**Background**

Many bagging lines for cement, feed and flour still end with people stacking bags by hand. The builders of these lines want to buy a finished column palletizer with a pivoting arm and a bag gripper, set it beside their conveyor and connect it to their own control cabinet. We plan to make 120 a year.

**Goals**

- Stack 400 bags an hour, two shifts a day.
- Carry 90 kg in the gripper. Bags are 300 to 400 mm wide and usually weigh 25 to 50 kg.
- Reach bag centres 1,100 to 1,800 mm from the machine's axis, over an arc of 300 degrees, with the bag at any angle.
- Lay bags on surfaces 150 to 1,700 mm above the floor, within 5 mm of their place.
- If power or air fails, or a part of the lift breaks, the loaded arm drops less than 200 mm and the bag stays held.
- The lift's wearing parts can be changed with the arm in place.

**Constraints**

- Height up to 3,500 mm, floor area up to 1,000 x 1,000 mm, mass up to 1,050 kg.
- Moved by fork truck, with forks up to 125 x 50 mm.
- Supply: 400 V three-phase, 7.25 kW of installed motors, air at 6 bar.
- Bags come on a roller table with rollers at 115 mm pitch and 40 mm clear between them.
- Some buyers fit their own gripper: tool flange ISO 9409-1-125-6-M10, 130 kg with the gripper included.
- Indoors, in heavy dust.
- Making cost up to EUR 22,000, without the cabinet.

The maker is a general machine builder with milling, turning, grinding, sheet-metal work, welding, sawing, coating, plastics printing and assembly. Its suppliers offer castings, forgings, extrusions, mouldings, gears, heat treatment, circuit boards and catalogue drives.

## Design

**What hangs on the column**

I estimate the moving masses as carriage 55 kg, inner arm 60, elbow drive 30, outer arm with wrist 55, gripper 43 and load 90. Together that is 333 kg, or 3.27 kN to lift. Links of 1,150 and 900 mm reach 2,050 mm. Stretched out, they load the slew axis with 9.81 x (133 x 2.05 + 55 x 1.6 + 30 x 1.15 + 60 x 0.7 + 55 x 0.2) = 4.4 kN m. Both arm joints turn about vertical axes, so bearings carry this moment and only the lift motor works against gravity.

**Where to turn, how to lift, how to hold**

| Choice | Taken | Rejected, and why |
|---|---|---|
| Slew axis | Under the column | On the carriage: gearhead and motor add 79 kg, so lifting takes 4.0 of the drive's 4.4 kN before any acceleration |
| Lift | Two toothed belts | Ball screw with 20 mm lead: 600 mm/s needs 1,800 rpm, but a 35 mm core 2.1 m long whips near 1,500; it also costs more |
| Balance | None | A counterweight for the empty arm adds 243 kg: about 1,160 kg against 1,050 |
| Bag grip | Toggle past centre | Air alone: 990 N x 75 mm = 74 N m, against an estimated 310 N m in the hardest stop |

**Slewing with fourteen lines through the middle**

A hollow cycloidal gearhead (156:1, 1,960 N m) hangs in the pedestal, and its own main bearings carry the column. The inertia is 133 x 2.05² + 55 x 1.6² + 30 x 1.15² + 60 x 0.7², plus 20 for the column, about 790 kg m². At 1,900 N m the arm reaches 90 deg/s in 0.65 s. Four such ramps in a 9 s cycle average 1,900 x √(2.6/9) = 1,020 N m, against 1,150 rated.

The lines are gripped below the gearhead and halfway up the column. They twist 170 degrees each way over 1.35 m. A line 24 mm off the axis stretches only √(1350² + 71²) − 1350 = 2 mm. At the end of the swing a dog meets a friction stop, which slips 30 degrees at an estimated 2,500 N m. That absorbs 1,300 J, where the loaded arm brings ½ x 790 x 1.57² = 970 J.

**Lifting, and catching a fall**

A 3 kW servo drives the 76.4 mm radius pulleys through 40:1 and gives 4.4 kN. Lifting at 600 mm/s takes 3.27 x 0.6 = 2.0 kW. The four long guide blocks are 248 mm apart in height. The moment about the rails, 3.88 kN m, puts 3.88 / 0.248 / 2 = 7.8 kN on each, and slewing at the drive's peak of 3,400 N m up to 3.4 / 0.224 / 2 = 7.6 kN more, against a rating of 60.2 kN.

A roller switch on each belt vents two spring-closed rail brakes when the belt goes slack. Suppose both belts part while the arm descends at 600 mm/s. In 60 ms it falls 54 mm and reaches 1.19 m/s. The brakes' 5.6 kN then stop it in 101 mm, so it drops 155 mm in all.

**An elbow that lets the harness through**

A crossed roller bearing, 120 x 180 x 25, takes the outer arm's 1.4 kN m of tilt. The reducer above it therefore needs no main bearings. It turns a hollow crank, and five lines run in beside the crank's post, down its bore and into a loose coil. A hose loop outside would swing free through 270 degrees and could catch.

Slewing also loads this joint: (133 x 2.05 x 0.9 + 55 x 1.6 x 0.45) x 2.4 = 680 N m in a ramp, 370 N m averaged over the cycle. The drive gives 1,000 N m peak and 410 rated, which leaves little for the elbow's own moves in the hardest cycle: the average with them has to be worked out, and the drive changed if it passes 410.

**A wrist with no hose to wind up**

Two taper roller bearings carry the flanged shaft. Air and signals cross a rotary feed-through. The drive gives 100 N m. A bag and gripper of about 10 kg m² reach 250 deg/s in 0.44 s.

**Claws that stay shut without air**

Each claw has six 12 mm tines at 115 mm pitch, which pass between the rollers. When a claw is shut, its strut lies 5 degrees past centre, so the bag presses the piston onto its end cap. The claws' carriers slide along slotted rails to suit the bag's width.

**Sections chosen for stiffness**

The column is a box of 300 x 292 mm with 8 mm walls and a 12 mm front. With the carriage at the top, its bending lowers the wrist by 4.4e6 x 2,100 / (210,000 x 146e6) x 2,050 = 0.6 mm. The inner arm is a 140 x 130 box of 6 mm plate. At its access window the stress is about 3.5e6 / 70,000 = 50 MPa, with the ribs left out.

**What 120 a year allows**

Cast arms and housings would need patterns and would still need machining. The cost aim therefore settles on welded plate.

| Pieces | Material | Process | What it asks of the shape |
|---|---|---|---|
| Base, column, head | S235 | Laser, bend, weld | Flat plates; seats machined after welding |
| Carriage, arms, claws | S355 | Laser, saw, bend, turn, mill, weld | Spare stock on faced surfaces |
| Covers, hood, box | S235, 2 to 3 mm | Laser, bend, roll | One inner radius per sheet |
| Rotor, head and idler shafts | C45 | Turn, grind | Steps on the rotor shafts that let bearings pass |
| Crank, wrist shaft, slew dog | 42CrMo4 | Turn, mill, grind | Round blanks |
| Motor flanges and shields | Aluminium 6061 | Turn | Spigots that centre each other |
| Elbow motor housing, gripper rails | Aluminium 6063 | Sawn extrusion | Constant section |
| Slew sleeve, chain ends, pivot liner | PA12 | Powder printing | Walls of 3 mm and up |

Servos, reducers, frameless motor kits, bearings, rails, belts, cylinders and the energy chain are bought.

**Cables and hoses**

Two sockets and one air coupling on the pedestal take every line from the cabinet. Seven lines leave the column, run down a 26-link energy chain and enter the inner arm.

**Building it and getting back in**

The order is base and slew drive; column with rails and idlers; carriage; head, belts and covers; inner arm and elbow drive; outer arm; wrist; gripper; harness; lids of the arms. All 14 belt-clamp screws come out through the front cover, eight of them also through the carriage plate and arm flange; for two of these the lid at the arm's root comes off first. The slew motor leaves by a hatch in the pedestal.

**Check against the brief**

| Target | Verdict |
|---|---|
| 400 bags/h (9 s) | To be tested: 300 degrees of slew both ways plus both claw moves takes 8.5 s, which leaves 0.5 s to lift clear and settle, so how far lifting can overlap slewing has to be worked out first; life at two shifts also to be tested, after a fatigue sum for the arms' welds and window corners |
| 90 kg; 130 kg at the flange | Met for lifting: with 133 kg it takes 3.27 of 4.4 kN. Not shown at full pace, for want of the elbow drive's average |
| Bags 300 to 400 mm wide | Met: 266 mm between the claw beams; 400 mm takes 67 mm of slide per carrier, and the rails leave 141 |
| Radius 1,100 to 1,800 mm | Met: 972 to 2,050 mm with the elbow within 125 degrees |
| 300 degree arc, any bag angle | Met: 340 degrees of slew, 360 of wrist |
| Surfaces 150 to 1,700 mm high | Met: about 10 to 1,910 mm, allowing for the tines' 28 mm dip as they open |
| Within 5 mm | To be tested |
| Drop under 200 mm | 155 mm if the belts part. Not shown if power fails: the same brakes close, but with the belts still on they must also stop the lift motor's rotor, so that drop has to be worked out, and the descent slowed if it passes 200 mm. If air fails, the drive still holds. Closing time to be tested. Missed if the lift gearbox or its key breaks, which the belt switches do not see: a speed monitor must compare the idler shaft with the lift motor and vent the rail brakes when they differ. Where its encoder sits on the idler, which slides and comes out through its window, and how its line reaches the cabinet have to be worked out. A delay of 15 ms adds 19 mm of fall and 26 mm of braking, which uses up the 200 − 155 = 45 mm left; if tests show a longer one, the arm must descend more slowly |
| Bag stays held | Met without air: the strut lies 5 degrees past centre. Not shown without power: the gripper valve must then keep the claws shut, which its order has to demand |
| Wearing parts with the arm on | Met for the belts; missed for guide blocks and rail brakes, most of whose screws lie behind the arm's flange. They need key ways like the clamp screws', but for a raised arm, and the rails a bottom piece that unscrews below it to let blocks and brakes slide off. Harness duct, belt clamps and the brakes' hose elbows bar the way to some of them and must be moved, and how to prop the arm at that height has to be worked out. The idlers' bearings, which come out only below a raised arm, need that prop too |
| 3,500 mm; 1,000 x 1,000 mm | Met: 3,100 mm; 830 x 830 mm |
| 1,050 kg | Met: 920 kg, estimated |
| Forks 125 x 50 mm | Met: 148 x 68 mm clear |
| 400 V, 7.25 kW | Met: 2 + 3 + 1.5 + 0.75 kW |
| Air at 6 bar | Not shown: the rail brakes need 5.5 bar to open, so the losses in filter, hose and check valve have to be worked out, and other brakes chosen if they pass 0.5 bar |
| Roller table | Met: 12 mm tines in 40 mm gaps |
| Tool flange | Met: six M10 on a 125 mm circle, 80 mm recess, 10 mm pin holes |
| Dust | To be tested: the arm's joints are sealed and the rails covered above their lowest 220 mm. Open, the four access windows in the arms, up to 92 x 88 mm, would let dust fall on the harness, so each has a lid on a sponge rubber gasket. Dust can still creep in round the lines where they leave the arms, and through three 8.5 mm tooling holes in the roof of the lower elbow housing, which need flush plugs. Flour and feed dust can also explode: buyers have yet to name the zone, and the electrics must suit it |
| EUR 22,000 | Not costed: parts and hours must be priced before release; belts, welded plate and catalogue drives serve it |

Two more points stay open. One rail brake alone (2.8 kN) does not hold the full load, so before each shift the controller has the lift drive push the empty arm down against both closed brakes with 3.2 kN, which with the arm's own 2.4 kN makes the 5.6 kN that the drop of 155 mm counts on, and a slip locks the machine. Beyond 125 degrees of elbow the gripper can reach the carriage's box or the energy chain, so the controller must keep it out.

The model below still lacks the speed monitor, key ways, split rails with a clear way off them, a way to prop the arm and plugs for the elbow's tooling holes, and the brake test and the elbow's limit are still to be programmed, which buyers, whose cabinets run the machine, have yet to be asked for. All of this must be done before release.

design.py (build123d, millimetres) builds the pieces and their assembly, and ends with product, the parts list, where each made piece names the folder of its shop programs. Part 1 of 7:

FILE: design.py
"""Column pivot-arm bag palletizer: slew, lift, elbow and wrist, with a pneumatic bag claw."""

import math
from functools import cache

from build123d import *


# ---------------------------------------------------------------- shop standards
PITCH = {3: 0.5, 4: 0.7, 5: 0.8, 6: 1, 8: 1.25, 10: 1.5, 12: 1.75}  # ISO 261 coarse
CLEAR = {3: 3.4, 4: 4.5, 5: 5.5, 6: 6.6, 8: 9, 10: 11, 12: 13.5}  # ISO 273 medium
COUNTERBORE = {3: 6.5, 5: 10, 6: 11, 8: 15, 10: 17, 12: 20}
CAP_HEAD = {3: (5.5, 2.5), 4: (7, 3), 5: (8.5, 4), 6: (10, 5), 8: (13, 6), 10: (16, 8), 12: (18, 10)}  # ISO 4762: head, key
BUTTON_HEAD = {3: (5.7, 1.65, 2), 5: (9.5, 2.75, 3), 6: (10.5, 3.3, 4)}  # ISO 7380: head, height, key
HEXAGON = {8: (13, 5.3, 6.8), 10: (16, 6.4, 8.4), 12: (18, 7.5, 10.8)}  # ISO 4017 and 4032: across flats, head, nut
THIN_NUT = {8: (13, 4), 16: (24, 8)}  # ISO 4035: across flats, height
SUNK_HEAD = {4: (9, 2.5), 8: (17.9, 5)}  # ISO 10642: head, key
WASHER = {10: (10.5, 20, 2), 12: (13, 24, 2.5)}  # ISO 7089
CLINCH = {4: (5.4, 7.9), 5: (6.4, 8.7)}  # self-clinching nuts: hole, body
SLIP = 0.02  # off the radius of a spigot
SNUG = 0.01  # on the radius: a bearing ring that slides onto its seat
TIGHT = 0.005  # on the radius of a ground shaft under a bearing, k5
NIP = 0.04  # a clamped ring stands proud of its seat, which is faced to the ring's measured width
BOND = 0.025  # glue line of a stator, rotor, hub or bearing ring
LEAD = 0.8  # lead-in chamfer
EDGE_BREAK = 0.3  # cut edges open to the hand are chamfered or tumbled; the rest of each weldment and large formed sheets are brushed before coating
PRESSED = 0.01  # on the radius of a pin's shank in a reamed hole, p6
DIAMOND = (0.3, 0.7)  # a diamond pin's lands, and its width across the relief, in diameters

UP, DOWN, RIGHT, LEFT, BACK, FRONT = (0, 0, 1), (0, 0, -1), (1, 0, 0), (-1, 0, 0), (0, 1, 0), (0, -1, 0)
STANDING, HANGING = (Align.CENTER, Align.CENTER, Align.MIN), (Align.CENTER, Align.CENTER, Align.MAX)
SIDES = (-1, 1)


def polar(r, angle, z=0):
    return (r * math.cos(math.radians(angle)), r * math.sin(math.radians(angle)), z)


def circle_of(count, pcd, z=0, start=0):
    return [polar(pcd / 2, start + 360 * k / count, z) for k in range(count)]


def level(points, axis, value):
    """The same pattern on another face."""
    return [tuple(value if k == "xyz".index(axis) else v for k, v in enumerate(p)) for p in points]


def swung(points, angle):
    """The same pattern, turned about z."""
    return [tuple(Vector(p).rotate(Axis.Z, angle)) for p in points]


# ---------------------------------------------------------------- axes
INNER_LINK = 1150  # slew axis to elbow axis
OUTER_LINK = 900  # elbow axis to wrist axis
BASE_TURN = -11
ELBOW_FOLD = -82.5
GRIPPER_TURN = -11
SLEW_SWING = 170  # degrees each way
ELBOW_SWING = 135
WRIST_SWING = 180
CLAW_SWING = 64
LIFT_DOWN = 140  # the stroke below and above the carriage as it stands
LIFT_UP = 1760
RUN_OUT = 10  # from each end of the stroke to its buffers
BUFFER = (40, 35)  # they give 16, and nothing else meets before they are spent
SLEW_RATIO = 156
LIFT_RATIO = 40
ELBOW_RATIO = 121
WRIST_RATIO = 50

# ---------------------------------------------------------------- base
PLATE = 830
PLATE_T = 20
PLATE_R = 30
ANCHOR_PITCH = 750
ANCHOR_HOLE = 22  # for M20 anchors
ANCHORS = [(x * ANCHOR_PITCH / 2, y * ANCHOR_PITCH / 2, 0) for x in SIDES for y in SIDES]
PLATE_OPENING = 360  # the slew motor can be lowered into it
PEDESTAL = 470  # across flats
PEDESTAL_CUT = 75
PEDESTAL_T = 10
PEDESTAL_BEND = 12
PEDESTAL_H = 330
PEDESTAL_TOP_T = 24
PEDESTAL_MID = (PEDESTAL - PEDESTAL_T) / 2
PEDESTAL_FLAT = PEDESTAL / 2 - PEDESTAL_CUT - PEDESTAL_T / 2 * math.tan(math.radians(22.5))
PEDESTAL_SEAM = (PEDESTAL_MID + PEDESTAL_FLAT) / 2
PEDESTAL_PATH = [(-PEDESTAL_SEAM, -PEDESTAL_SEAM), (-PEDESTAL_FLAT, -PEDESTAL_MID), (PEDESTAL_FLAT, -PEDESTAL_MID), (PEDESTAL_MID, -PEDESTAL_FLAT),
                 (PEDESTAL_MID, PEDESTAL_FLAT), (PEDESTAL_SEAM, PEDESTAL_SEAM)]
POCKET_W = 160
POCKET_H = 80
POCKET_T = 6
POCKET_L = 85
POCKET_Y = 107
POCKET_R = 8
PORT_W = 200  # opening behind the connector plate
PORT_H = 180
PORT_Z = 150
PANEL_T = 5
COVER_T = 3
COVER_LAP = 25
PORT_SCREWS = [(x * (PORT_W + COVER_LAP) / 2, -PEDESTAL / 2, PORT_Z + z * PORT_H / 2) for x in SIDES for z in (-1, 0, 1)]
MOTOR_HATCH_Z = 205  # the slew motor leaves by a second opening of that size, in the left wall
MOTOR_HATCH_SCREWS = [(PEDESTAL / 2, x, z - PORT_Z + MOTOR_HATCH_Z) for x, _, z in PORT_SCREWS]
SOCKET_X = 45  # panel housing size 24B
SOCKET_CUT = (36, 112)
SOCKET_PITCH = (32, 130)
SOCKET_SCREWS = [(s * SOCKET_X + x * SOCKET_PITCH[0] / 2, -PEDESTAL / 2 - PANEL_T, PORT_Z + z * SOCKET_PITCH[1] / 2) for s in SIDES for x in SIDES
                 for z in SIDES]
SOCKET_DEPTH = 23
AIR_INLET_Z = PORT_Z - 60
AIR_INLET_D = 16

# ---------------------------------------------------------------- slew
SLEW_Z = PLATE_T + PEDESTAL_H + PEDESTAL_TOP_T
GEARHEAD_FLANGE = 410
GEARHEAD_FLANGE_T = 25
GEARHEAD_SINK = 12.5
GEARHEAD_BODY = 350
GEARHEAD_DEPTH = 100
GEARHEAD_OUTPUT = 280
GEARHEAD_TOP = 48
GEARHEAD_BORE = 60
GEARHEAD_TUBE = 35
GEARHEAD_SEAT = 45
GEARHEAD_PILOT = 120
SLEW_MOTOR_AT = (-100, 0, -GEARHEAD_DEPTH)
HUB_KEY = (10, 20)  # a hole toward the hatch takes the key to the input's clamp hub: diameter and height
GEARHEAD_PCD = 380
GEARHEAD_BOLTS = circle_of(12, GEARHEAD_PCD, 0, 15)
GEARHEAD_DOWEL = [polar(GEARHEAD_PCD / 2, 0)]
OUTPUT_BOLTS = circle_of(12, 240)
OUTPUT_DOWEL_ANGLE = 15
OUTPUT_DOWEL = [polar(120, OUTPUT_DOWEL_ANGLE)]  # the pilot centres the turntable, and a diamond pin clocks it
GEARHEAD_SOCKET = GEARHEAD_BODY + 0.15  # the pedestal's bore
# Two switches watch a notch in the turntable's rim. In the last 20 degrees of each swing one of them is over it, and more than
# 20 degrees a second then trips the stop, which needs 17 degrees from full speed. Just past the range both are over it.
HOME_R = 217
HOME_ANGLE = 135
SLOW_ZONE = 20
HOME_ANGLES = [HOME_ANGLE + s * (180 - SLEW_SWING + 0.2) for s in SIDES]
HOME_NOTCH_R = 208
DOG_R = 160  # the pin under the turntable meets a hollow of the stop's nose half a degree past the range
DOG_D = 30
DOG_OUT = 13.5
DOG_HEAD = (36, 4)
STOP_H = 8
STOP_ARC = (143, GEARHEAD_FLANGE / 2, 104)
STOP_SLIP = 30  # degrees each way that the stop slips under its bolts, at 2,500 N m: 1,300 J, where the loaded arm brings 1,000 unbraked
STOP_NOSE = (28, 28, 12)
STOP_BOLTS = GEARHEAD_BOLTS[2:4]
SERVO = 130  # 130 servo flange
SERVO_SPIGOT = 110
SERVO_PCD = 145
SERVO_FLANGE_T = 12
SERVO_SHAFT = 22
SERVO_SHAFT_L = 38
SERVO_BOLTS = circle_of(4, SERVO_PCD, 0, 45)
SLEW_MOTOR_BOLTS = [(SLEW_MOTOR_AT[0] + x, y, -GEARHEAD_DEPTH) for x, y, _ in SERVO_BOLTS]
SLEW_MOTOR_L = 215
LIFT_MOTOR_L = 245
SERVO_PLUG_X = 82
SERVO_PLUG_L = 40
SERVO_PLUGS = (75, 30)  # power and encoder, from the motor's tail
TABLE_D = 456
TABLE_T = 24
TABLE_HOLE = 70
TABLE_Z = SLEW_Z + GEARHEAD_TOP
DOG_SEAT = TABLE_T - DOG_HEAD[1] - 0.2
DOG_SECTION = [(0, -DOG_OUT), (DOG_D / 2 - SLIP, -DOG_OUT, 1.5), (DOG_D / 2 - SLIP, DOG_SEAT), (DOG_HEAD[0] / 2 - 0.25, DOG_SEAT),
               (DOG_HEAD[0] / 2 - 0.25, DOG_SEAT + DOG_HEAD[1], 0.5), (0, DOG_SEAT + DOG_HEAD[1])]
FOOT_D = 452
FOOT_T = 24
FOOT_SINK = 16
FOOT_OPENING = (200, 180)
FOOT_OPENING_Y = -18
FOOT_BOLTS = [polar(195, a) for a in (-20, 0, 20, 75, 105, 160, 180, 200, 265, 275)]
FOOT_DOWELS = [polar(195, a) for a in (10, 190)]
BAND_T = 2
BAND_H = 87
BAND_GAP = 2
BAND_R = TABLE_D / 2 + 0.1
BAND_Z = TABLE_T + FOOT_T - BAND_H
BAND_SCREW_ANGLES = (45, 80, 100, 135)
# The harness is gripped under the gearhead and half way up the column, and twists in the 1.35 m of smooth tube between.
SLEW_LINES = {"lift power": (18, 0, 12), "lift encoder": (-17, 0, 7), "left belt": (-18, -12, 4), "right belt": (-18, 12, 4),
              **{f"lift switch {k + 1}": (6 * k - 6, -21, 4) for k in range(3)}, "earth": (0, 22, 4)}  # round the lines of the chain
PIPE_D = 60.3
PIPE_T = 2
PIPE_BORE = PIPE_D - 2 * PIPE_T
PIPE_Z = (3, 1150)
SLEW_ENTRY_L = 10
SLEEVE_R = (26, GEARHEAD_BORE / 2 - 1, 33)  # a nylon sleeve stands still in the turning bore: inside, outside and foot
SLEEVE_FOOT = 12
SLEEVE_L = GEARHEAD_DEPTH + GEARHEAD_TOP + TABLE_T + FOOT_T
SLEEVE_SECTION = [(PIPE_BORE / 2, -SLEEVE_FOOT, LEAD), (SLEEVE_R[2], -SLEEVE_FOOT), (SLEEVE_R[2], -0.5), (SLEEVE_R[1], -0.5), (SLEEVE_R[1], SLEEVE_L, 0.5),
                  (SLEEVE_R[0], SLEEVE_L, 1.5), (SLEEVE_R[0], SLEW_ENTRY_L - SLEEVE_FOOT), (PIPE_BORE / 2, SLEW_ENTRY_L - SLEEVE_FOOT)]
SLEEVE_EAR = 18
SLEEVE_WASHER = (6.4, 18, 1.6)  # ISO 7093
SLEEVE_SCREWS = [(0, s * 46, -SLEEVE_FOOT) for s in SIDES]

# ---------------------------------------------------------------- column
COLUMN_Z = TABLE_Z + TABLE_T + FOOT_T
COLUMN_H = 2305
COLUMN_W = 300
COLUMN_FRONT = -127
COLUMN_BACK = 165
COLUMN_T = 8
COLUMN_BEND = 32
FRONT_T = 12
GUARD_T = 2
FRONT_IN = COLUMN_FRONT + FRONT_T
COLUMN_PATHS = {s: [(s * (COLUMN_W - COLUMN_T) / 2, FRONT_IN), (s * (COLUMN_W - COLUMN_T) / 2, COLUMN_BACK - COLUMN_T / 2),
                    (0, COLUMN_BACK - COLUMN_T / 2)] for s in SIDES}  # the seam at the back
DIAPHRAGM_T = 8
DIAPHRAGM_Z = (710, 1130, 1730)
TOP_OPENING = (190, 180)
TOP_OPENING_Y = 45
LEAD_GROMMET = (0, -70)  # for the lift switches' leads
LEAD_GROMMET_HOLE = 16
TOP_FLANGE_T = 20
HATCH_W = 120
HATCH_H = 220
HATCH_Z = (330, 1270)  # at the lower switches, and at the top of the harness pipe
HATCH_SCREWS = [(x * (HATCH_W + COVER_LAP) / 2, COLUMN_BACK, z * HATCH_H / 2) for x in SIDES for z in SIDES]
RAIL_X = 112
RAIL_Z = 10
RAIL_L = 2350  # the rails end inside the hood
RAIL_W = 34  # profile rail 35
RAIL_H = 29
RAIL_WAIST = 25
RAIL_SINK = 12
PAD_W = 45
PAD_T = 15
PAD_IN = 20  # from the rail's middle to the pad's inner edge
SHOULDER = 5  # the milled edges that rails and blocks are pushed against
RAIL_HOLES = [15 + 80 * k for k in range(30)]
RAIL_SEAT = COLUMN_FRONT - PAD_T
BLOCK_W = 70
BLOCK_H = 48
BLOCK_L = 138
BLOCK_STEEL = 106
BLOCK_GAP = 7.5
BLOCK_PITCH = (72, 50)
BLOCK_TOP = RAIL_SEAT - BLOCK_H
BLOCK_THREADS = [(x * BLOCK_PITCH[0] / 2, y * BLOCK_PITCH[1] / 2, BLOCK_H) for x in SIDES for y in SIDES]
NIPPLE_DROP = 8  # the grease port in a block's outer end, below its top
STRAIGHT_NIPPLE = dict(across=7, body=3, lean=0, rise=3, out=0)  # DIN 71412 A and C, M6
ANGLED_NIPPLE = dict(across=9, body=12.5, lean=90, rise=8, out=4.5)
NIPPLE_THREAD = 5.5
BLOCK_PORT = (BLOCK_L / 2, 0, BLOCK_H - NIPPLE_DROP)
APRON_T = 2  # the front cover
APRON_Y = -212
APRON_Z = 230
SPINE = 20
SPINE_T = 2
SPINE_Z = 300
POST_L = COLUMN_FRONT - APRON_Y - SPINE
POST_Z = (365, 2292)
POST_HOLE = 14
POSTS = [(0, COLUMN_FRONT, z) for z in POST_Z]
GUARD_FRONT = BLOCK_TOP + 12
GUARD_BACK = FRONT_IN - 1
GUARD_NOTCH = 26  # for a grease gun, with the carriage at its lowest
GUARD_SCREWS = [(0, COLUMN_FRONT + FRONT_T / 2, APRON_Z + 40 + 400 * k) for k in range(6)]
SENSOR_GAP = 2
SENSOR_L = 80

# ---------------------------------------------------------------- lift drive
BELT_PITCH = 8  # HTD 8M
PULLEY_TEETH = 60
BELT_W = 30
BELT_X = 58
BELT_LAND = 0.7
BELT_BACK = 1.7
PULLEY_R = BELT_PITCH * PULLEY_TEETH / (2 * math.pi)
PULLEY_FLANGE = 162
PULLEY_W = 35
PULLEY_HUB = 60
UCP205 = dict(bore=25, height=36.5, length=140, width=38, bolts=105, foot=15, top=71, body=27, seat=52, ring=34.1, short=14.3, rim=33.7)
UCP204 = dict(bore=20, height=33.3, length=127, width=38, bolts=95, foot=14, top=65, body=26, seat=47, ring=31, short=12.7, rim=28.2)
UCF_SIDE = 117  # UCF207
UCF_BOLTS = 92
UCF_FLANGE = 16
UCF_HUB = (90, 34)
UCF_MID = 19
UCF_H = 44.4
UCF_SEAT = 72
UCF_RING = 42.9
UCF_RIM = 46.1
SHAFT_Y = FRONT_IN + UCP205["height"]
# Both idlers with their bearings are bolted to a slide, which is set from the front and comes out through the window that it covers.
IDLER_Z = 170
IDLER_BLOCK_X = 20
IDLER_SHAFT_L = 156
IDLER_WINDOW = (160, 170)
IDLER_TRAVEL = 10  # each way
IDLER_PAD = (78, UCP205["length"])
IDLER_BOLTS = [(x * IDLER_BLOCK_X, COLUMN_FRONT, IDLER_Z + z * UCP205["bolts"] / 2) for x in SIDES for z in SIDES]
SLIDE_T = 15
SLIDE_L = 256
SLIDE_NECK = (52, 74)  # the belt clamps come down beside its top: width, and where it starts above the idlers
SLIDE_FACE = COLUMN_FRONT - SLIDE_T
SLIDE_BOLTS = [(x * 14, SLIDE_FACE, IDLER_Z + z * 105) for z in SIDES for x in SIDES]
SLIDE_WAY = 11  # for the key, through the front cover
JACK_Y = SLIDE_FACE - 9
JACK_BAR = (30, 34, 20)
JACK_Z = 10
JACK_LUG = (25, 18, 20)
JACK_LUG_Z = 92
NIP_GUARD_W = 148  # the panel between the rails keeps fingers out of the idlers
NIP_GUARD_Z = (3, 225)
NIP_POST_L = 20
NIP_GUARD_Y = SLIDE_FACE - NIP_POST_L
NIP_GUARD_SCREWS = [(s * 26, SLIDE_FACE, IDLER_Z) for s in SIDES]
HEAD_Z = COLUMN_Z + COLUMN_H
HEAD_T = 20
HEAD_FRONT = COLUMN_FRONT + 1
HEAD_SHAFT_Z = 130
HEAD_BOLTS = [(x * 112, y, 0) for x in SIDES for y in (-95, 20, 130)]
HEAD_DOWELS = [(x * 112, 75, 0) for x in SIDES]
HEAD_CABLE_HOLE = (-66, 112)
HEAD_CABLE_D = 40
BELT_SLOT = (40, 20)
HEAD_CHEEK_X = 130
HEAD_CHEEK_T = 12
HEAD_CHEEK_W = 144
HEAD_CHEEK_SLOT = 40
HEAD_CHEEK_STEP = 60  # the cheeks reach forward over the rails' ends
HEAD_SHAFT_D = 35
HEAD_SHAFT_L = 288
HEAD_KEY = (10, 8, 160, 5)  # DIN 6885: width, height, length, depth in the shaft
UCF_CORNERS = [(x * UCF_BOLTS / 2, y * UCF_BOLTS / 2, 0) for x in SIDES for y in SIDES]
UCF_HOLES = [(0, SHAFT_Y + y, HEAD_SHAFT_Z + z) for y, z, _ in UCF_CORNERS]
GEARBOX_W = 78
GEARBOX_R = 80
GEARBOX_OFFSET = 70
GEARBOX_FACE = 118.5
TORQUE_ARM = 145  # the gearbox rides on the head shaft, and its lug lies between two rubber rings
TORQUE_LUG_T = 15
TORQUE_BUSH = (18, 40, 20)  # bore, outside, fitted height (22 free)
TORQUE_WASHER = (13, 37, 3)  # ISO 7093
TORQUE_STACK = 2 * TORQUE_BUSH[2] + TORQUE_LUG_T
TORQUE_SLEEVE_T = 2.5
TORQUE_AT = (0, SHAFT_Y + TORQUE_ARM, HEAD_T)
LIFT_MOTOR_BOLTS = [(x, GEARBOX_FACE, GEARBOX_OFFSET + z) for x, z, _ in SERVO_BOLTS]
BELT_SPAN = COLUMN_H + HEAD_SHAFT_Z - IDLER_Z
BUFFER_BAR = (-205, -165, 25)  # front, back, thickness
BUFFER_BAR_NOTCH = (32, 17)  # the front cover's spine slides in through it
BELT_REAR = SHAFT_Y + PULLEY_R
BELT_TUBE = (50, 30)  # inside the column each belt runs in a tube of its own
BELT_TUBE_T = 2
BELT_TUBE_Z = (280, COLUMN_H - TOP_FLANGE_T - 5)
BELT_SWITCH_Z = 21  # each taut belt holds a sprung roller back; below 300 N the roller pushes it 3 aside, and the switch opens
SWITCH_BODY = (30, 80, 30, 16)  # from and to, behind the belt's back; height and width
SWITCH_ROLLER = (22, 12)  # diameter and height
SWITCH_SCREWS = [(SWITCH_BODY[3] / 2, 45, z * 10) for z in SIDES]
SWITCH_LUG = (8, 30, 38)

# ---------------------------------------------------------------- hood
HOOD_W = 310
HOOD_T = 2
HOOD_FRONT = -218
HOOD_BACK = 292
HOOD_LOW = -20
HOOD_TOP = 325
HOOD_KNEE = 117
HOOD_HEEL = 170
HOOD_NOTCH = (-177, 38)  # the carriage runs up outside the hood, and its saddles into this notch
HOOD_PATH = [(HOOD_FRONT + HOOD_T / 2, HOOD_LOW), (HOOD_FRONT + HOOD_T / 2, HOOD_TOP - HOOD_T / 2), (HOOD_BACK - HOOD_T / 2, HOOD_TOP - HOOD_T / 2),
             (HOOD_BACK - HOOD_T / 2, HOOD_KNEE)]
HOOD_FLOOR_W = HOOD_W - 2 * HOOD_T - 2
HOOD_TAB_W = 190
HOOD_FLOOR_PATH = [(COLUMN_BACK + COVER_T / 2, HOOD_LOW - 36), (COLUMN_BACK + COVER_T / 2, HOOD_LOW + 2),
                   (HOOD_BACK - HOOD_T - COVER_T / 2, HOOD_KNEE + 2), (HOOD_BACK - HOOD_T - COVER_T / 2, HOOD_KNEE + 44)]
HOOD_FLOOR_SCREWS = [(x * 70, COLUMN_BACK, HOOD_LOW - 24) for x in SIDES]
HOOD_SCREWS = [(x * 110, HOOD_BACK, HOOD_KNEE + 30) for x in SIDES]
VENTS = 9
VENT_PITCH = 28
VENT = (110, 8)
CAP_HOLE = 40  # DIN 471 circlip 40
CLIP_T = 1.75
SHAFT_CAP_SECTION = [(9, -7, 0.4), (CAP_HOLE / 2 - 0.1, -7, 0.4), (CAP_HOLE / 2 - 0.1, -HOOD_T - 1.85), (18.75, -HOOD_T - 1.85), (18.75, -HOOD_T),
                     (CAP_HOLE / 2 - 0.1, -HOOD_T), (CAP_HOLE / 2 - 0.1, 0), (31, 0), (31, 5, 2), (9, 5, 1.5)]

# ---------------------------------------------------------------- energy chain
LINK_PITCH = 54
LINK_W = 56
LINK_H = 50
LINK_WALL = 3.7
LINK_PLAY = 0.3
LINK_PIN = 12
LINK_BAR_T = 5
LINK_WINDOW = 16
LINK_TURN = 20
LINK_STOPS = (31, 1)  # degrees at which the cross bars of two links meet: inward (bend radius 100, ten cable diameters), and backward
LINKS_DOWN = 16.5
LINKS = 26
CHAIN_X = 278  # first pin of the chain
CHAIN_Y = 24
CHAIN_Z = 1607
OUTLET_Z = 1280
OUTLET_PLATE = 104
OUTLET_T = 6
OUTLET_D = 48
OUTLET_WALL = 5
OUTLET_L = 78
OUTLET_SOCKET = 25
OUTLET_GUSSET = (44, 30, 24)  # length, height at its tip, hole
OUTLET_SCREWS = [(COLUMN_W / 2, CHAIN_Y + y * 38, OUTLET_Z + z * 38) for y in SIDES for z in SIDES]
ELBOW_BLOCK = (72, 60, 62)  # the chain's fixed elbow: width, depth, height of its arm
ELBOW_COLLAR = (5, 4)  # round its mouth: length and height
ELBOW_BLEND = 5
FOOT_SLOT = (10, 36, 24)  # in the front of the chain's moving elbow: width, height, and its middle under the top
ELBOW_RISE = COLUMN_Z + OUTLET_Z - CHAIN_Z
GUIDE_Z = 720
GUIDE_H = 170
GUIDE_LIP_H = 100
GUIDE_Y = 72
GUIDE_X = 311
GUIDE_PATH = [(COLUMN_W / 2 + COVER_T / 2, GUIDE_Y - 32), (COLUMN_W / 2 + COVER_T / 2, GUIDE_Y), (GUIDE_X, GUIDE_Y), (GUIDE_X, GUIDE_Y - 36)]
GUIDE_SCREWS = [(COLUMN_W / 2, GUIDE_Y - 21, GUIDE_Z + GUIDE_H / 2 + z * 60) for z in SIDES]


def chain_bends(lift=0):
    """The angle at each pin of the chain when the carriage has risen so far: the bight climbs half as fast."""
    start = LINKS_DOWN - lift / (2 * LINK_PITCH)
    return [-LINK_TURN * max(0, min(1, k + 1 - start, start + 180 / LINK_TURN - k)) for k in range(LINKS + 1)]


def chain_pins():
    y, z, angle, pins = CHAIN_Y, CHAIN_Z, 0, []
    for bend in chain_bends():
        angle += bend
        pins.append(Location((CHAIN_X, y, z), (angle, 0, 0)))
        y, z = y + LINK_PITCH * math.sin(math.radians(angle)), z - LINK_PITCH * math.cos(math.radians(angle))
    return pins


CHAIN_END = chain_pins()[-1].position

# ---------------------------------------------------------------- carriage and box
CARRIAGE_Z = 682
CARRIAGE_W = 346
CARRIAGE_H = 336
CARRIAGE_T = 15
CARRIAGE_Y = -222
CHEEK_T = 15
CHEEK_BACK = -150
CHEEK_BEVEL = 12  # filled by a weld through the whole cheek, and dressed flush
CHEEK_IN = CARRIAGE_W / 2 - CHEEK_T
CARRIAGE_FACE = CARRIAGE_Y - CARRIAGE_T
KEY_HOLE = 14  # ways for the key to the screws in the saddles
SADDLE_T = 15
SADDLE_IN = 14
SADDLE_LOW = -12
SADDLE_EDGE = {1: RAIL_X + BLOCK_W / 2, -1: RAIL_X + BLOCK_W / 2 + 0.5}  # the right row of blocks is located, the left one finds its place
HORN_OUT = 90
BLOCK_Z = (38, 286)
SADDLE_FACE = BLOCK_TOP - SADDLE_T
BLOCK_SCREWS = [(RAIL_X + y, SADDLE_FACE, z + x) for z in BLOCK_Z for x, y, _ in BLOCK_THREADS]
GLIDE = (20, 6)  # one on each saddle keeps the front cover from twisting
GLIDE_AT = (135, SADDLE_FACE, BLOCK_Z[1])
GREASE_Z = CARRIAGE_Z - COLUMN_Z - LIFT_DOWN + BLOCK_Z[1] + BLOCK_L / 2 + ANGLED_NIPPLE["rise"]
BRAKE_Z = 146  # a brake on each rail
BRAKE_L = 70
BRAKE_PITCH = (24, 40)
HOSE_SLOT = 12
BRAKE_SCREWS = [(RAIL_X + x * BRAKE_PITCH[0] / 2, SADDLE_FACE, BRAKE_Z + z * BRAKE_PITCH[1] / 2) for x in SIDES for z in SIDES]
BRAKE_THREADS = [(x * BRAKE_PITCH[1] / 2, y * BRAKE_PITCH[0] / 2, BLOCK_H) for x in SIDES for y in SIDES]
FLAG_X = 21  # a screw head behind each saddle trips a limit switch 2 past the stroke
FLAG_Z = {-1: 372, 1: 15}
FLAG_H = 8
TRIP = 8.5
SENSORS = [(side * FLAG_X, COLUMN_FRONT, CARRIAGE_Z - COLUMN_Z + FLAG_Z[side] + lift)
           for side, lift in ((-1, -LIFT_DOWN - TRIP), (-1, 0), (1, LIFT_UP + TRIP))]  # lower limit, home, upper limit
BUFFER_PAD = (40, 35, 15)
BUFFER_PADS = [(s * 50, SADDLE_FACE + BUFFER_PAD[1] / 2, COLUMN_Z + BUFFER[1] + RUN_OUT + LIFT_DOWN - CARRIAGE_Z) for s in SIDES]
CLAMP_Z = BLOCK_Z[1]
CLAMP_W = 60
CLAMP_L = 202  # 16 teeth of the belt's upper end, which carries the arm, and 8 of its lower end
CLAMP_T = 10
CLAMP_GROOVE = (6, 3.6, 37)
CLAMP_NOTCH = (15.5, BLOCK_L + 6, 6)  # round the upper guide block: its edge, length and radius
CLAMP_SCREWS = [(-23, 0, z) for z in (-88, -40, -14, 58, 88)] + [(23, 0, s * 88) for s in SIDES]  # clear of the arm's plates
CLAMP_HOLES = sorted({(x, y, s * z) for x, y, z in CLAMP_SCREWS for s in SIDES})  # the left clamp is the right one turned over
HORN_TOP = CLAMP_Z + CLAMP_L / 2
SADDLE_CLAMP_SCREWS = [(BELT_X + x, SADDLE_FACE, CLAMP_Z + z) for x, _, z in CLAMP_SCREWS]
CLAMP_WAYS = [(s * x, y, z) for s in SIDES for x, y, z in SADDLE_CLAMP_SCREWS]
CLAMP_WAY = 11  # each clamp screw comes out through front cover, carriage plate and root flange, with the arm on and at its lowest
KEY_HOLES = [(s * x, CARRIAGE_FACE, z) for s in SIDES for x, _, z in BLOCK_SCREWS + BRAKE_SCREWS + SADDLE_CLAMP_SCREWS if z < CARRIAGE_H]
TOP_BUFFERS = [(s * BELT_X, sum(BUFFER_BAR[:2]) / 2, CARRIAGE_Z + HORN_TOP + LIFT_UP + RUN_OUT + BUFFER[1] - HEAD_Z) for s in SIDES]
BUFFER_BAR_Z = TOP_BUFFERS[0][2]
BELT_OUT = SHAFT_Y - PULLEY_R - BELT_BACK
BELT_IN = SHAFT_Y - PULLEY_R + BELT_LAND
ROOT_BOLTS = [(x * 148, CARRIAGE_FACE, z) for x in SIDES for z in (52, 118, 236, 304)]
ROOT_DOWELS = [(x * 104, CARRIAGE_FACE, 55) for x in SIDES]
BOX_IN = -CARRIAGE_W / 2 - 4
BOX_OUT = -380
BOX_FRONT = -240
BOX_BACK = -15
BOX_LOW = -235
BOX_TOP = 275
BOX_T = 2
BOX_RELIEF = -296  # the low walls end where they would meet the pedestal at the bottom of the stroke
BOX_PATH = [(BOX_IN, BOX_FRONT + BOX_T / 2), (BOX_OUT + BOX_T / 2, BOX_FRONT + BOX_T / 2), (BOX_OUT + BOX_T / 2, BOX_BACK - BOX_T / 2),
            (BOX_RELIEF, BOX_BACK - BOX_T / 2)]
TRAY_FACE = -CARRIAGE_W / 2 - COVER_T
TRAY_FRONT = BOX_FRONT + 6
TRAY_BACK = BOX_BACK - 6
TRAY_PATH = [(TRAY_FACE + COVER_T / 2, BOX_TOP - BOX_T), (TRAY_FACE + COVER_T / 2, COVER_T / 2), (BOX_OUT + BOX_T + COVER_T / 2, COVER_T / 2),
             (BOX_OUT + BOX_T + COVER_T / 2, 70)]
TRAY_SCREWS = [(-CARRIAGE_W / 2, -175, z) for z in (85, 170, 255)]
BOX_SCREWS = [(BOX_OUT, y, 50) for y in (-200, -128, -56)]
BOX_GLAND = (-213, 156)  # the throat lets the shell off without cutting the harness
GROMMET_HOLE = 38
BOX_THROAT = 32
BOARD = (110, 70)
BOARD_T = 1.6
BOARD_Y = -90
BOARD_Z = 215
BOARD_PITCH = (100, 60)
BOARD_LIFT = 10
BOARD_SCREWS = [(TRAY_FACE, BOARD_Y + y * BOARD_PITCH[0] / 2, BOARD_Z + z * BOARD_PITCH[1] / 2) for y in SIDES for z in SIDES]
BOARD_PLUGS = {"trunk": (20, -22), "gripper": (30, 22), "brake": (-40, -22), "pressure": (-15, -22)}
AIR_UNIT = (-335, -110)
AIR_UNIT_NECK = 30
AIR_PORT_Y = 62
AIR_PORT_HOLE = 14
AIR_UNIT_W = 53
AIR_PORT_Z = -28
G_QUARTER = 13.157  # ports ISO 228 G1/4
G_QUARTER_PITCH = 1.337
AIR_PORTS = [(0, s * AIR_UNIT_W / 2, AIR_PORT_Z) for s in SIDES]
HOSE_GROMMET = 9  # the rail brakes' hoses
HOSE_Y = SADDLE_FACE + SADDLE_T / 2
TRAY_GROMMETS = [(0, -AIR_PORT_Y, 0), (0, AIR_PORT_Y, 0), (35, 0, 0)]
BRAKE_VALVE = (TRAY_FACE, -90, 115)
VALVE_T = 25
VALVE_OUTLETS = (5, -6)
VALVE_INLET = (0, -15, VALVE_T / 2)
G_EIGHTH = 9.728  # ISO 228 G1/8
G_EIGHTH_PITCH = 0.907
TEE = (40, 24)  # its run, and its height over the valve's inlet
BRAKE_VALVE_SCREWS = [(TRAY_FACE, BRAKE_VALVE[1] + y * 15, BRAKE_VALVE[2]) for y in SIDES]

# ---------------------------------------------------------------- inner arm
ROOT_T = 15
ROOT_W = 342
ROOT_NOTCH = 216
ROOT_NOTCH_Z = 293
ROOT_FACE = CARRIAGE_FACE - ROOT_T
CAPPED_HOLES = [(x, y, z) for x, y, z in KEY_HOLES if abs(x) < ROOT_NOTCH / 2 and z > ROOT_NOTCH_Z]
ROOT_WAYS = [(x, ROOT_FACE, z) for x, _, z in CLAMP_WAYS if z < ROOT_NOTCH_Z]
ARM_W = 140
ARM_H = 130
ARM_T = 6  # each arm is a box of four plates; the corner seams are welded through and dressed flush
ARM_Z = 91
ARM_L = 618
RIB_T = 10
RIB_H = 72
RIB_TIP = 3
GUSSET_W = 90
DUCT_W = 50
DUCT_H = 65
DUCT_T = 3
DUCT_Z = 176
DUCT_HOLE = 44
DUCT_END = CHAIN_X - LINK_W / 2
DUCT_RISE = CARRIAGE_Z + DUCT_Z - CHAIN_END.Z
DUCT_SCREW_X = DUCT_END - 15
DUCT_PLAY = 0.25
DUCT_HOSE = (186, DUCT_W / 2, -16)  # where the right brake's hose leaves the duct
DUCT_WAY = (max(ROOT_WAYS)[0], -DUCT_W / 2, max(ROOT_WAYS)[2] - DUCT_Z)  # one clamp screw lies behind the duct, and two behind the arm's root opening
CAPPED_WAYS = [(x, y, z) for x, y, z in ROOT_WAYS if x < ARM_W / 2]
ARM_GLAND_Y = -325
SIDE_PLUG = (ARM_W / 2, -852, ARM_Z + 100)
SIDE_PLUG_HOLE = 11
FRAME = (100, 110)
FRAME_OPENING = (62, 66)
ROOT_FRAME = (110, 124)
ROOT_OPENING = (92, 88)
FRAME_T = 4  # a lid frames and shuts each access window
LID_SEAL_T = 1  # its gasket, 1.5 free
FRAME_RIM = 9
ROOT_FRAME_Y = -323
NECK_FRAME_Y = -935
NECK_END = INNER_LINK + ROOT_FACE - ARM_L  # from the elbow's axis
NECK_GROMMETS = [(-46, 126), (-20, 138)]  # from the elbow's axis
NECK_GROMMET_HOLE = 16
STOP_PLATE = (120, 90, 12)  # it leads the stop's load into the neck's side walls
STOP_PLATE_Y = 170
ELBOW_STOP = (40, 68)  # a square post, set corner first: the outer arm meets its buffers 2 degrees past the range
ELBOW_STOP_Y = 141 + ELBOW_STOP[0] / math.sqrt(2)
STOP_BUFFER = (40, 50, 25)  # it takes 200 J at 36 kN, and the motor's brake 140 J meanwhile
STOP_BUFFER_Z = -40

# ---------------------------------------------------------------- elbow
ELBOW_Z = 767
HOUSING_R = 113
UPPER_H = 138
LOWER_H = 136
ELBOW_GAP = 10
PIVOT_R = 60  # crossed roller bearing 120 x 180 x 25
ROLLER_PITCH = 74.25
ROLLER_R = 90
ROLLER_W = 25
UPPER_BORE = 86
PIVOT_BORE = 40
PIVOT_TAIL = 7
LIP_R = 67.5
UPPER_SEAT = 12
UPPER_ROUGH = UPPER_BORE - 0.4
UPPER_SECTION = [(ROLLER_R + SNUG, 0, LEAD), (HOUSING_R, 0, 1.5), (HOUSING_R, UPPER_H, 1.5), (UPPER_BORE, UPPER_H, 1.2),
                 (UPPER_BORE, UPPER_H - UPPER_SEAT), (UPPER_ROUGH, UPPER_H - UPPER_SEAT), (UPPER_ROUGH, ROLLER_W - NIP),
                 (ROLLER_R + SNUG, ROLLER_W - NIP)]
RIM_SCREWS = circle_of(10, 196, 0, 18)
RIM_DOWEL = [polar(98, 108)]
RETAINER_SCREWS = circle_of(16, 200, 0, 11.25)
TOOLING_D = 8.5  # by these holes each welded arm is screwed down on the mill while its housing is bored
UPPER_TOOLING = circle_of(4, 200, 0, 45)
LOWER_TOOLING = circle_of(3, 164, 0, 60)
WINDOW_D = 32  # a rubber bush grips the harness in each housing's wall
WINDOW_BUSH = (99, 10)  # its inner face from the axis, and its length
UPPER_WINDOW_Z = 44
ROLLER_FILL_ANGLE = 157.5  # a nipple feeds the groove round the crossed roller bearing
ROLLER_FILL = [polar(HOUSING_R, ROLLER_FILL_ANGLE, ROLLER_W / 2)]
ROLLER_GROOVE = (3.5, 2, 2)  # its width and depth, and the two holes to the rollers
LOWER_WINDOW_Z = 74
LOOP_R = 72  # between the two bushes the harness is free for 1.2 m, coiled in the lower housing like a clock spring
LOOP_BEND = 30
LOOP_Z = 16
LOOP_STEPS = 14
RETAINER_R = 112
RETAINER_T = 8
SEAL_R = 75
SEAL_W = 6
RETAINER_SECTION = [(SEAL_R, 0, 0.5), (RETAINER_R, 0, 0.5), (RETAINER_R, RETAINER_T, 0.5), (SEAL_R, RETAINER_T, 0.5)]
CRANK_SHOULDER = 67
CRANK_R = 84  # it just passes the housing's bore
CRANK_STEP = ROLLER_W + 1.5
CRANK_WINDOW = (33, 55)
CRANK_TOP = 75
POST_ANGLE = 45  # the post fills the quarter that the harness never sweeps: 1,000 N m throw the reducer's output by 0.03
POST_FLANK = 12  # from the axis
POST_ROOT = 10.5
REDUCER_SOCKET = 20
CRANK_SPIGOT = 8
ORING_CORD = 1.8  # a ring above and a ring below keep the reducer's grease in: squeezed 22 %
ORING_GROOVE = (2.4, 1.4)
CRANK_SEAL = 37
CRANK_GROOVE_Z = CRANK_TOP + 3
CRANK_SECTION = [(PIVOT_BORE, -PIVOT_TAIL, 1.5), (PIVOT_R - SNUG, -PIVOT_TAIL, LEAD), (PIVOT_R - SNUG, ROLLER_W - NIP),
                 (CRANK_SHOULDER, ROLLER_W - NIP), (CRANK_SHOULDER, CRANK_STEP), (CRANK_R, CRANK_STEP, 0.5),
                 (CRANK_R, CRANK_TOP, LEAD), (REDUCER_SOCKET - SLIP, CRANK_TOP), (REDUCER_SOCKET - SLIP, CRANK_GROOVE_Z),
                 (REDUCER_SOCKET - ORING_GROOVE[1], CRANK_GROOVE_Z), (REDUCER_SOCKET - ORING_GROOVE[1], CRANK_GROOVE_Z + ORING_GROOVE[0]),
                 (REDUCER_SOCKET - SLIP, CRANK_GROOVE_Z + ORING_GROOVE[0]), (REDUCER_SOCKET - SLIP, CRANK_TOP + CRANK_SPIGOT, 0.5),
                 (0, CRANK_TOP + CRANK_SPIGOT), (0, CRANK_WINDOW[1]), (PIVOT_BORE, CRANK_WINDOW[1])]
DRAIN = [(0, 0, CRANK_WINDOW[1])]  # M12 x 1.5, for the old grease
DRAIN_PLUG = (17, 3, 12)  # DIN 908: collar, its height, thread
DRAIN_RING = (12.2, 16, 1.5)  # DIN 7603
CRANK_SCREWS = circle_of(6, 58)
CRANK_DOWEL = [polar(52, POST_ANGLE)]  # the spigot centres the reducer's output, and a diamond pin clocks it
PIVOT_SCREWS = circle_of(10, 100)
PIVOT_DOWEL = [polar(50, 18)]
CRANK_PIVOT_SCREWS, CRANK_PIVOT_DOWEL = (swung(points, POST_ANGLE) for points in (PIVOT_SCREWS, PIVOT_DOWEL))
LOWER_BORE = 96
LOWER_ROOF = 119
LOWER_SECTION = [(LOWER_BORE, 0, LEAD), (HOUSING_R, 0, 0.5), (HOUSING_R, LOWER_H, 1.5), (LIP_R, LOWER_H), (LIP_R, LOWER_H + ELBOW_GAP, 1),
                 (PIVOT_R + SLIP, LOWER_H + ELBOW_GAP, 0.5), (PIVOT_R + SLIP, LOWER_H + ELBOW_GAP - PIVOT_TAIL),
                 (PIVOT_BORE, LOWER_H + ELBOW_GAP - PIVOT_TAIL), (PIVOT_BORE, LOWER_ROOF, 1.5), (LOWER_BORE, LOWER_ROOF)]
LID_SCREWS = circle_of(4, 208, 0, 45)
LINER_R = PIVOT_BORE - 0.2  # a nylon sleeve keeps the harness off the pivot's edges
LINER_Z = (LOWER_ROOF - LOWER_H - ELBOW_GAP, CRANK_WINDOW[0] + 1.5)
LINER_SECTION = [(LINER_R - 3, LINER_Z[0] - 4, 2), (PIVOT_BORE + 1.7, LINER_Z[0] - 4), (PIVOT_BORE + 1.7, LINER_Z[0]), (LINER_R, LINER_Z[0]),
                 (LINER_R, LINER_Z[1], 0.8), (LINER_R - 3, LINER_Z[1], 1.5)]
ADAPTER_T = 10
ADAPTER_DROP = 10
REDUCER_R = 79.5
REDUCER_PILOT = 50
STATOR_SEAT = 55
REDUCER_H = UPPER_H - ADAPTER_DROP - CRANK_TOP
REDUCER_FLOAT = 0.5  # the reducer has no main bearings: the crossed roller bearing alone locates the crank
PILOT_H = 4
ADAPTER_SPIGOT = UPPER_BORE - SLIP
ADAPTER_R = 108
FILL_ANGLE = 144  # fresh grease goes in at the flange's rim, and down inside its O-ring
FILL_R = 47
FILL_D = 5
FILL_PORT = [polar(ADAPTER_R, FILL_ANGLE, ADAPTER_T / 2)]
FILL_INLET = [polar(FILL_R, FILL_ANGLE, -5.5)]
FILL_DEPTHS = (8, 64, 10.5)  # the nipple's thread, the way in and the way down
B6204 = (20, 47, 14)  # bore, outside, width
B6202 = (15, 35, 11)
B6002 = (15, 32, 9)
B6001 = (12, 28, 8)
WAVE_35 = (34.6, 29, 0.4, 1.7)  # wave washers: outside, inside, strip, fitted height (3.8 and 3.4 free)
WAVE_28 = (27.6, 23, 0.3, 1.4)
ADAPTER_SECTION = [(12, -5.5), (REDUCER_PILOT, -5.5), (REDUCER_PILOT, ORING_GROOVE[1] - ADAPTER_DROP),
                   (REDUCER_PILOT + ORING_GROOVE[0], ORING_GROOVE[1] - ADAPTER_DROP), (REDUCER_PILOT + ORING_GROOVE[0], -ADAPTER_DROP),
                   (ADAPTER_SPIGOT, -ADAPTER_DROP, 0.5), (ADAPTER_SPIGOT, 0), (ADAPTER_R, 0, 0.5), (ADAPTER_R, ADAPTER_T, 1), (STATOR_SEAT - SLIP, ADAPTER_T),
                   (STATOR_SEAT - SLIP, 14, 0.5), (30, 14), (30, 20, 0.5),
                   (B6204[1] / 2 + BOND, 20, 0.5), (B6204[1] / 2 + BOND, 6), (20, 6), (20, 3), (17.5, 3, 0.4), (17.5, -4), (12, -4)]
REDUCER_SCREWS = circle_of(10, 142, 0, 18)
TIE_SCREWS = circle_of(5, 134, 0, 36)
TIE_HOLE = 7  # ISO 273 coarse, as the extrusion's ports stray
MOTOR_R = 79
MOTOR_SIDES = 10
MOTOR_FLUTE = (5, 2.5)  # along each corner
MOTOR_H = 107
STATOR_R = 57.5
STATOR_Z = 20
STACK = 50

ELBOW_KIT = dict(outer=STATOR_R, stack=STACK, gap=43.5, bore=36, rim=2.8, heads=6.5, slots=24)  # frameless 115 x 50
MOTOR_SECTION = [(STATOR_SEAT, 0, 0.5), (MOTOR_R + 1, 0), (MOTOR_R + 1, MOTOR_H), (STATOR_R + BOND, MOTOR_H, LEAD), (STATOR_R + BOND, STATOR_Z),
                 (STATOR_SEAT, STATOR_Z)]
MOTOR_FLAT = MOTOR_R * math.cos(math.pi / MOTOR_SIDES)
ELBOW_PLUG_ANGLE = 126
ELBOW_PLUG_Z = 90
ELBOW_PLUG_Y = (11, -10)  # power and encoder
M12_PLUG = dict(thread=12, pitch=1, body=15, axis=22, length=30)
M17_PLUG = dict(thread=16, pitch=1.5, body=19, axis=24, length=32)
ELBOW_PLUGS = (M17_PLUG, M12_PLUG)
SHIELD_T = 8
SHIELD_FLOOR = 6.5
CAP_FLANGE_R = 57
CAP_FLANGE_T = 4
CAP_R = 46
CAP_IN = 44
CAP_H = 60
SHIELD_SECTION = [(B6202[1] / 2 + SNUG, -12, 0.5), (24, -12, 0.5), (24, -5), (STATOR_R, -5, 0.5), (STATOR_R, 0), (75, 0, 0.5), (75, SHIELD_T, 1),
                  (CAP_FLANGE_R, SHIELD_T), (CAP_FLANGE_R, SHIELD_FLOOR), (14, SHIELD_FLOOR), (14, WAVE_35[3] - 1),
                  (B6202[1] / 2 + SNUG, WAVE_35[3] - 1)]
ELBOW_CAP_SECTION = [(CAP_IN, 0), (CAP_FLANGE_R - 0.1, 0, 0.4), (CAP_FLANGE_R - 0.1, CAP_FLANGE_T, 0.5), (CAP_R, CAP_FLANGE_T),
                     (CAP_R, CAP_H, 2), (0, CAP_H), (0, CAP_H - 3), (CAP_IN, CAP_H - 3)]
CAP_SCREWS = circle_of(4, 102, 0, 45)
HOLDING_BRAKE_SCREWS = circle_of(3, 62, 0, 66)
ENCODER_SCREWS = circle_of(2, 44, 0, 36)
HOLDING_BRAKE_R = 40
HOLDING_BRAKE_H = 37
ENCODER_R = 18
ENCODER_H = 15
ENCODER_EAR = 3
LEAD_HOLE = 4.5
LEAD_HOLE_R = 42
BRAKE_TERMINAL_R = (22, 31)
ELBOW_ROTOR_Z = ADAPTER_T + STATOR_Z
ELBOW_SHAFT_SECTION = [(0, -42), (9.5 - 0.01, -42, LEAD), (9.5 - 0.01, -7), (10 + TIGHT, -7, 0.25), (10 + TIGHT, 20), (13, 20), (13, 27), (38, 27),
                       (38, ELBOW_ROTOR_Z), (36 - BOND, ELBOW_ROTOR_Z), (36 - BOND, ELBOW_ROTOR_Z + STACK, LEAD),
                       (10, ELBOW_ROTOR_Z + STACK), (10, 105), (7.5 + TIGHT, 105), (7.5 + TIGHT, 117, 0.4), (6 - BOND, 117), (6 - BOND, 158, 0.4),
                       (4, 158), (4, 173, 0.4), (0, 173)]
ELBOW_KEY = (6, 6, 22, 3.5)  # DIN 6885
ELBOW_KEY_Z = -27
BRAKE_KEY = (4, 4, 20, 2.5)
BRAKE_KEY_Z = 138.5

# ---------------------------------------------------------------- outer arm and wrist
OUTER_Z = 640
OUTER_H = 110
OUTER_T = 8
NOSE_BACK = 90
NECK_START, OUTER_START = (math.sqrt(HOUSING_R**2 - (ARM_W / 2 - wall) ** 2) for wall in (ARM_T, OUTER_T))  # the side plates meet the housings
RECESS = (108, 712)
RECESS_Z = 42
RECESS_H = 46
RECESS_R = 3
WEB_T = 4
WEB_LAP = 8
WEB_RIB = (590, 8, 4)  # along the middle of each recess
OUTER_FRAMES = (225, 740)
HOSE_TUBE_X = 786
HOSE_TUBE_D = 32
HOSE_TUBE_T = 2
HOSE_TUBE_L = 210
HOSE_HOLE = 22
HOSE_HOLE_Z = 48
TAPER = (40, 68, 19, 14.5)  # taper roller bearing 32008
WRIST_BORE = TAPER[1] - 0.04  # P7 for the cups
CONE_SEAT = TAPER[0] / 2 - SNUG  # g6: both cones slide, so with the locknut off the shaft draws out by hand and bares the union's screws
TAPER_Z = (27, 35)
RING_T = 2.5  # DIN 472 circlips 68
RING_GROOVE = 71
RING_GROOVE_W = 2.65  # DIN 472, H13
RING_GROOVE_Z = (TAPER_Z[1] - RING_T + RING_GROOVE_W, TAPER_Z[0] + RING_T)  # upper flanks: the cups press both rings on the land between them
CHAMBER_R = 53
PASSAGE_D = 36
PASSAGE_Z = 84
WRIST_LEADS = -70
WRIST_LEAD_R = 58
WRIST_LEAD_SPREAD = 8
LOBE = (30, 48)
LOBE_R = 49
WRIST_RING_T = 12
WRIST_GEAR_R = 40
WRIST_COLLAR_R = 54
WRIST_COLLAR_H = 28
WRIST_GEAR_DROP = 50
CHAMBER_GAP = 0.3  # under the gearbox
CHAMBER_Z = OUTER_H + WRIST_RING_T - WRIST_GEAR_DROP - CHAMBER_GAP
WRIST_ORING = (69, 3)  # under the gearbox it shuts the bearings off from the arm's inside: squeezed 23 %
WRIST_ORING_SEAT = (75.2, 2)
WRIST_FILL, WRIST_RELIEF = ([(0, -ARM_W / 2, z)] for z in (58, 9.5))  # grease goes in over the upper cone, and out under the lower one
GREASE_THREAD = 8
WRIST_OUTPUT = (24, -55, -14, -10)  # its radius, lower end, bore's floor and upper end
WRIST_CARRIER = (30, -35, -20)  # the output's collar runs in the gearbox's own bearings: its radius and faces
WRIST_PILOT = 20
WRIST_RING_SECTION = [(WRIST_GEAR_R, -4, 0.5), (CHAMBER_R - SLIP, -4, 0.5), (CHAMBER_R - SLIP, 0), (67.5, 0, 0.5), (67.5, WRIST_RING_T, 1),
                      (WRIST_GEAR_R, WRIST_RING_T, LEAD)]
WRIST_RING_SCREWS = circle_of(6, 120, 0, WRIST_LEADS + 30)
WRIST_GEAR_SCREWS = circle_of(4, 92, 0, WRIST_LEADS + 45)
WRIST_MOTOR_SCREWS = circle_of(4, 100, 0, WRIST_LEADS + 45)
WRIST_FLANGE_T = 8
WRIST_MOTOR_R = 45
WRIST_MOTOR_H = 103
WRIST_FLOOR = 12
WRIST_STATOR_Z = 26
WRIST_STACK = 45
WRIST_KIT = dict(outer=38, stack=WRIST_STACK, gap=23.1, bore=18, rim=2.5, heads=7, slots=12)  # frameless 76 x 45
WRIST_MOTOR_SECTION = [(13, -3), (WRIST_PILOT - SLIP, -3, 0.5), (WRIST_PILOT - SLIP, 0), (WRIST_COLLAR_R, 0, 0.5),
                       (WRIST_COLLAR_R, WRIST_FLANGE_T, 0.5), (WRIST_MOTOR_R, WRIST_FLANGE_T), (WRIST_MOTOR_R, WRIST_MOTOR_H, 0.5),
                       (38 + BOND, WRIST_MOTOR_H, 0.5), (38 + BOND, WRIST_STATOR_Z), (36.5, WRIST_STATOR_Z),
                       (36.5, WRIST_FLOOR), (B6002[1] / 2 + BOND, WRIST_FLOOR, 0.5), (B6002[1] / 2 + BOND, WRIST_FLOOR - B6002[2]),
                       (13, WRIST_FLOOR - B6002[2])]
WRIST_SHIELD_T = 6
WRIST_CAP_H = 18
WRIST_PLUG_Z = 87
WRIST_PLUG_SPREAD = 13
WRIST_SHIELD_SECTION = [(B6001[1] / 2 + SNUG, -7, 0.5), (38, -7, 0.5), (38, 0), (WRIST_MOTOR_R + 1, 0, 0.5), (WRIST_MOTOR_R + 1, WRIST_SHIELD_T, 0.5),
                        (11, WRIST_SHIELD_T), (11, 1 + WAVE_28[3]), (B6001[1] / 2 + SNUG, 1 + WAVE_28[3])]
WRIST_CAP_SECTION = [(35, 0, 0.5), (WRIST_MOTOR_R + 1, 0, 0.5), (WRIST_MOTOR_R + 1, WRIST_CAP_H, 1.5), (0, WRIST_CAP_H), (0, WRIST_CAP_H - 2),
                     (35, WRIST_CAP_H - 2)]
WRIST_CAP_SCREWS = circle_of(4, 82.6, 0, WRIST_LEADS + 45)
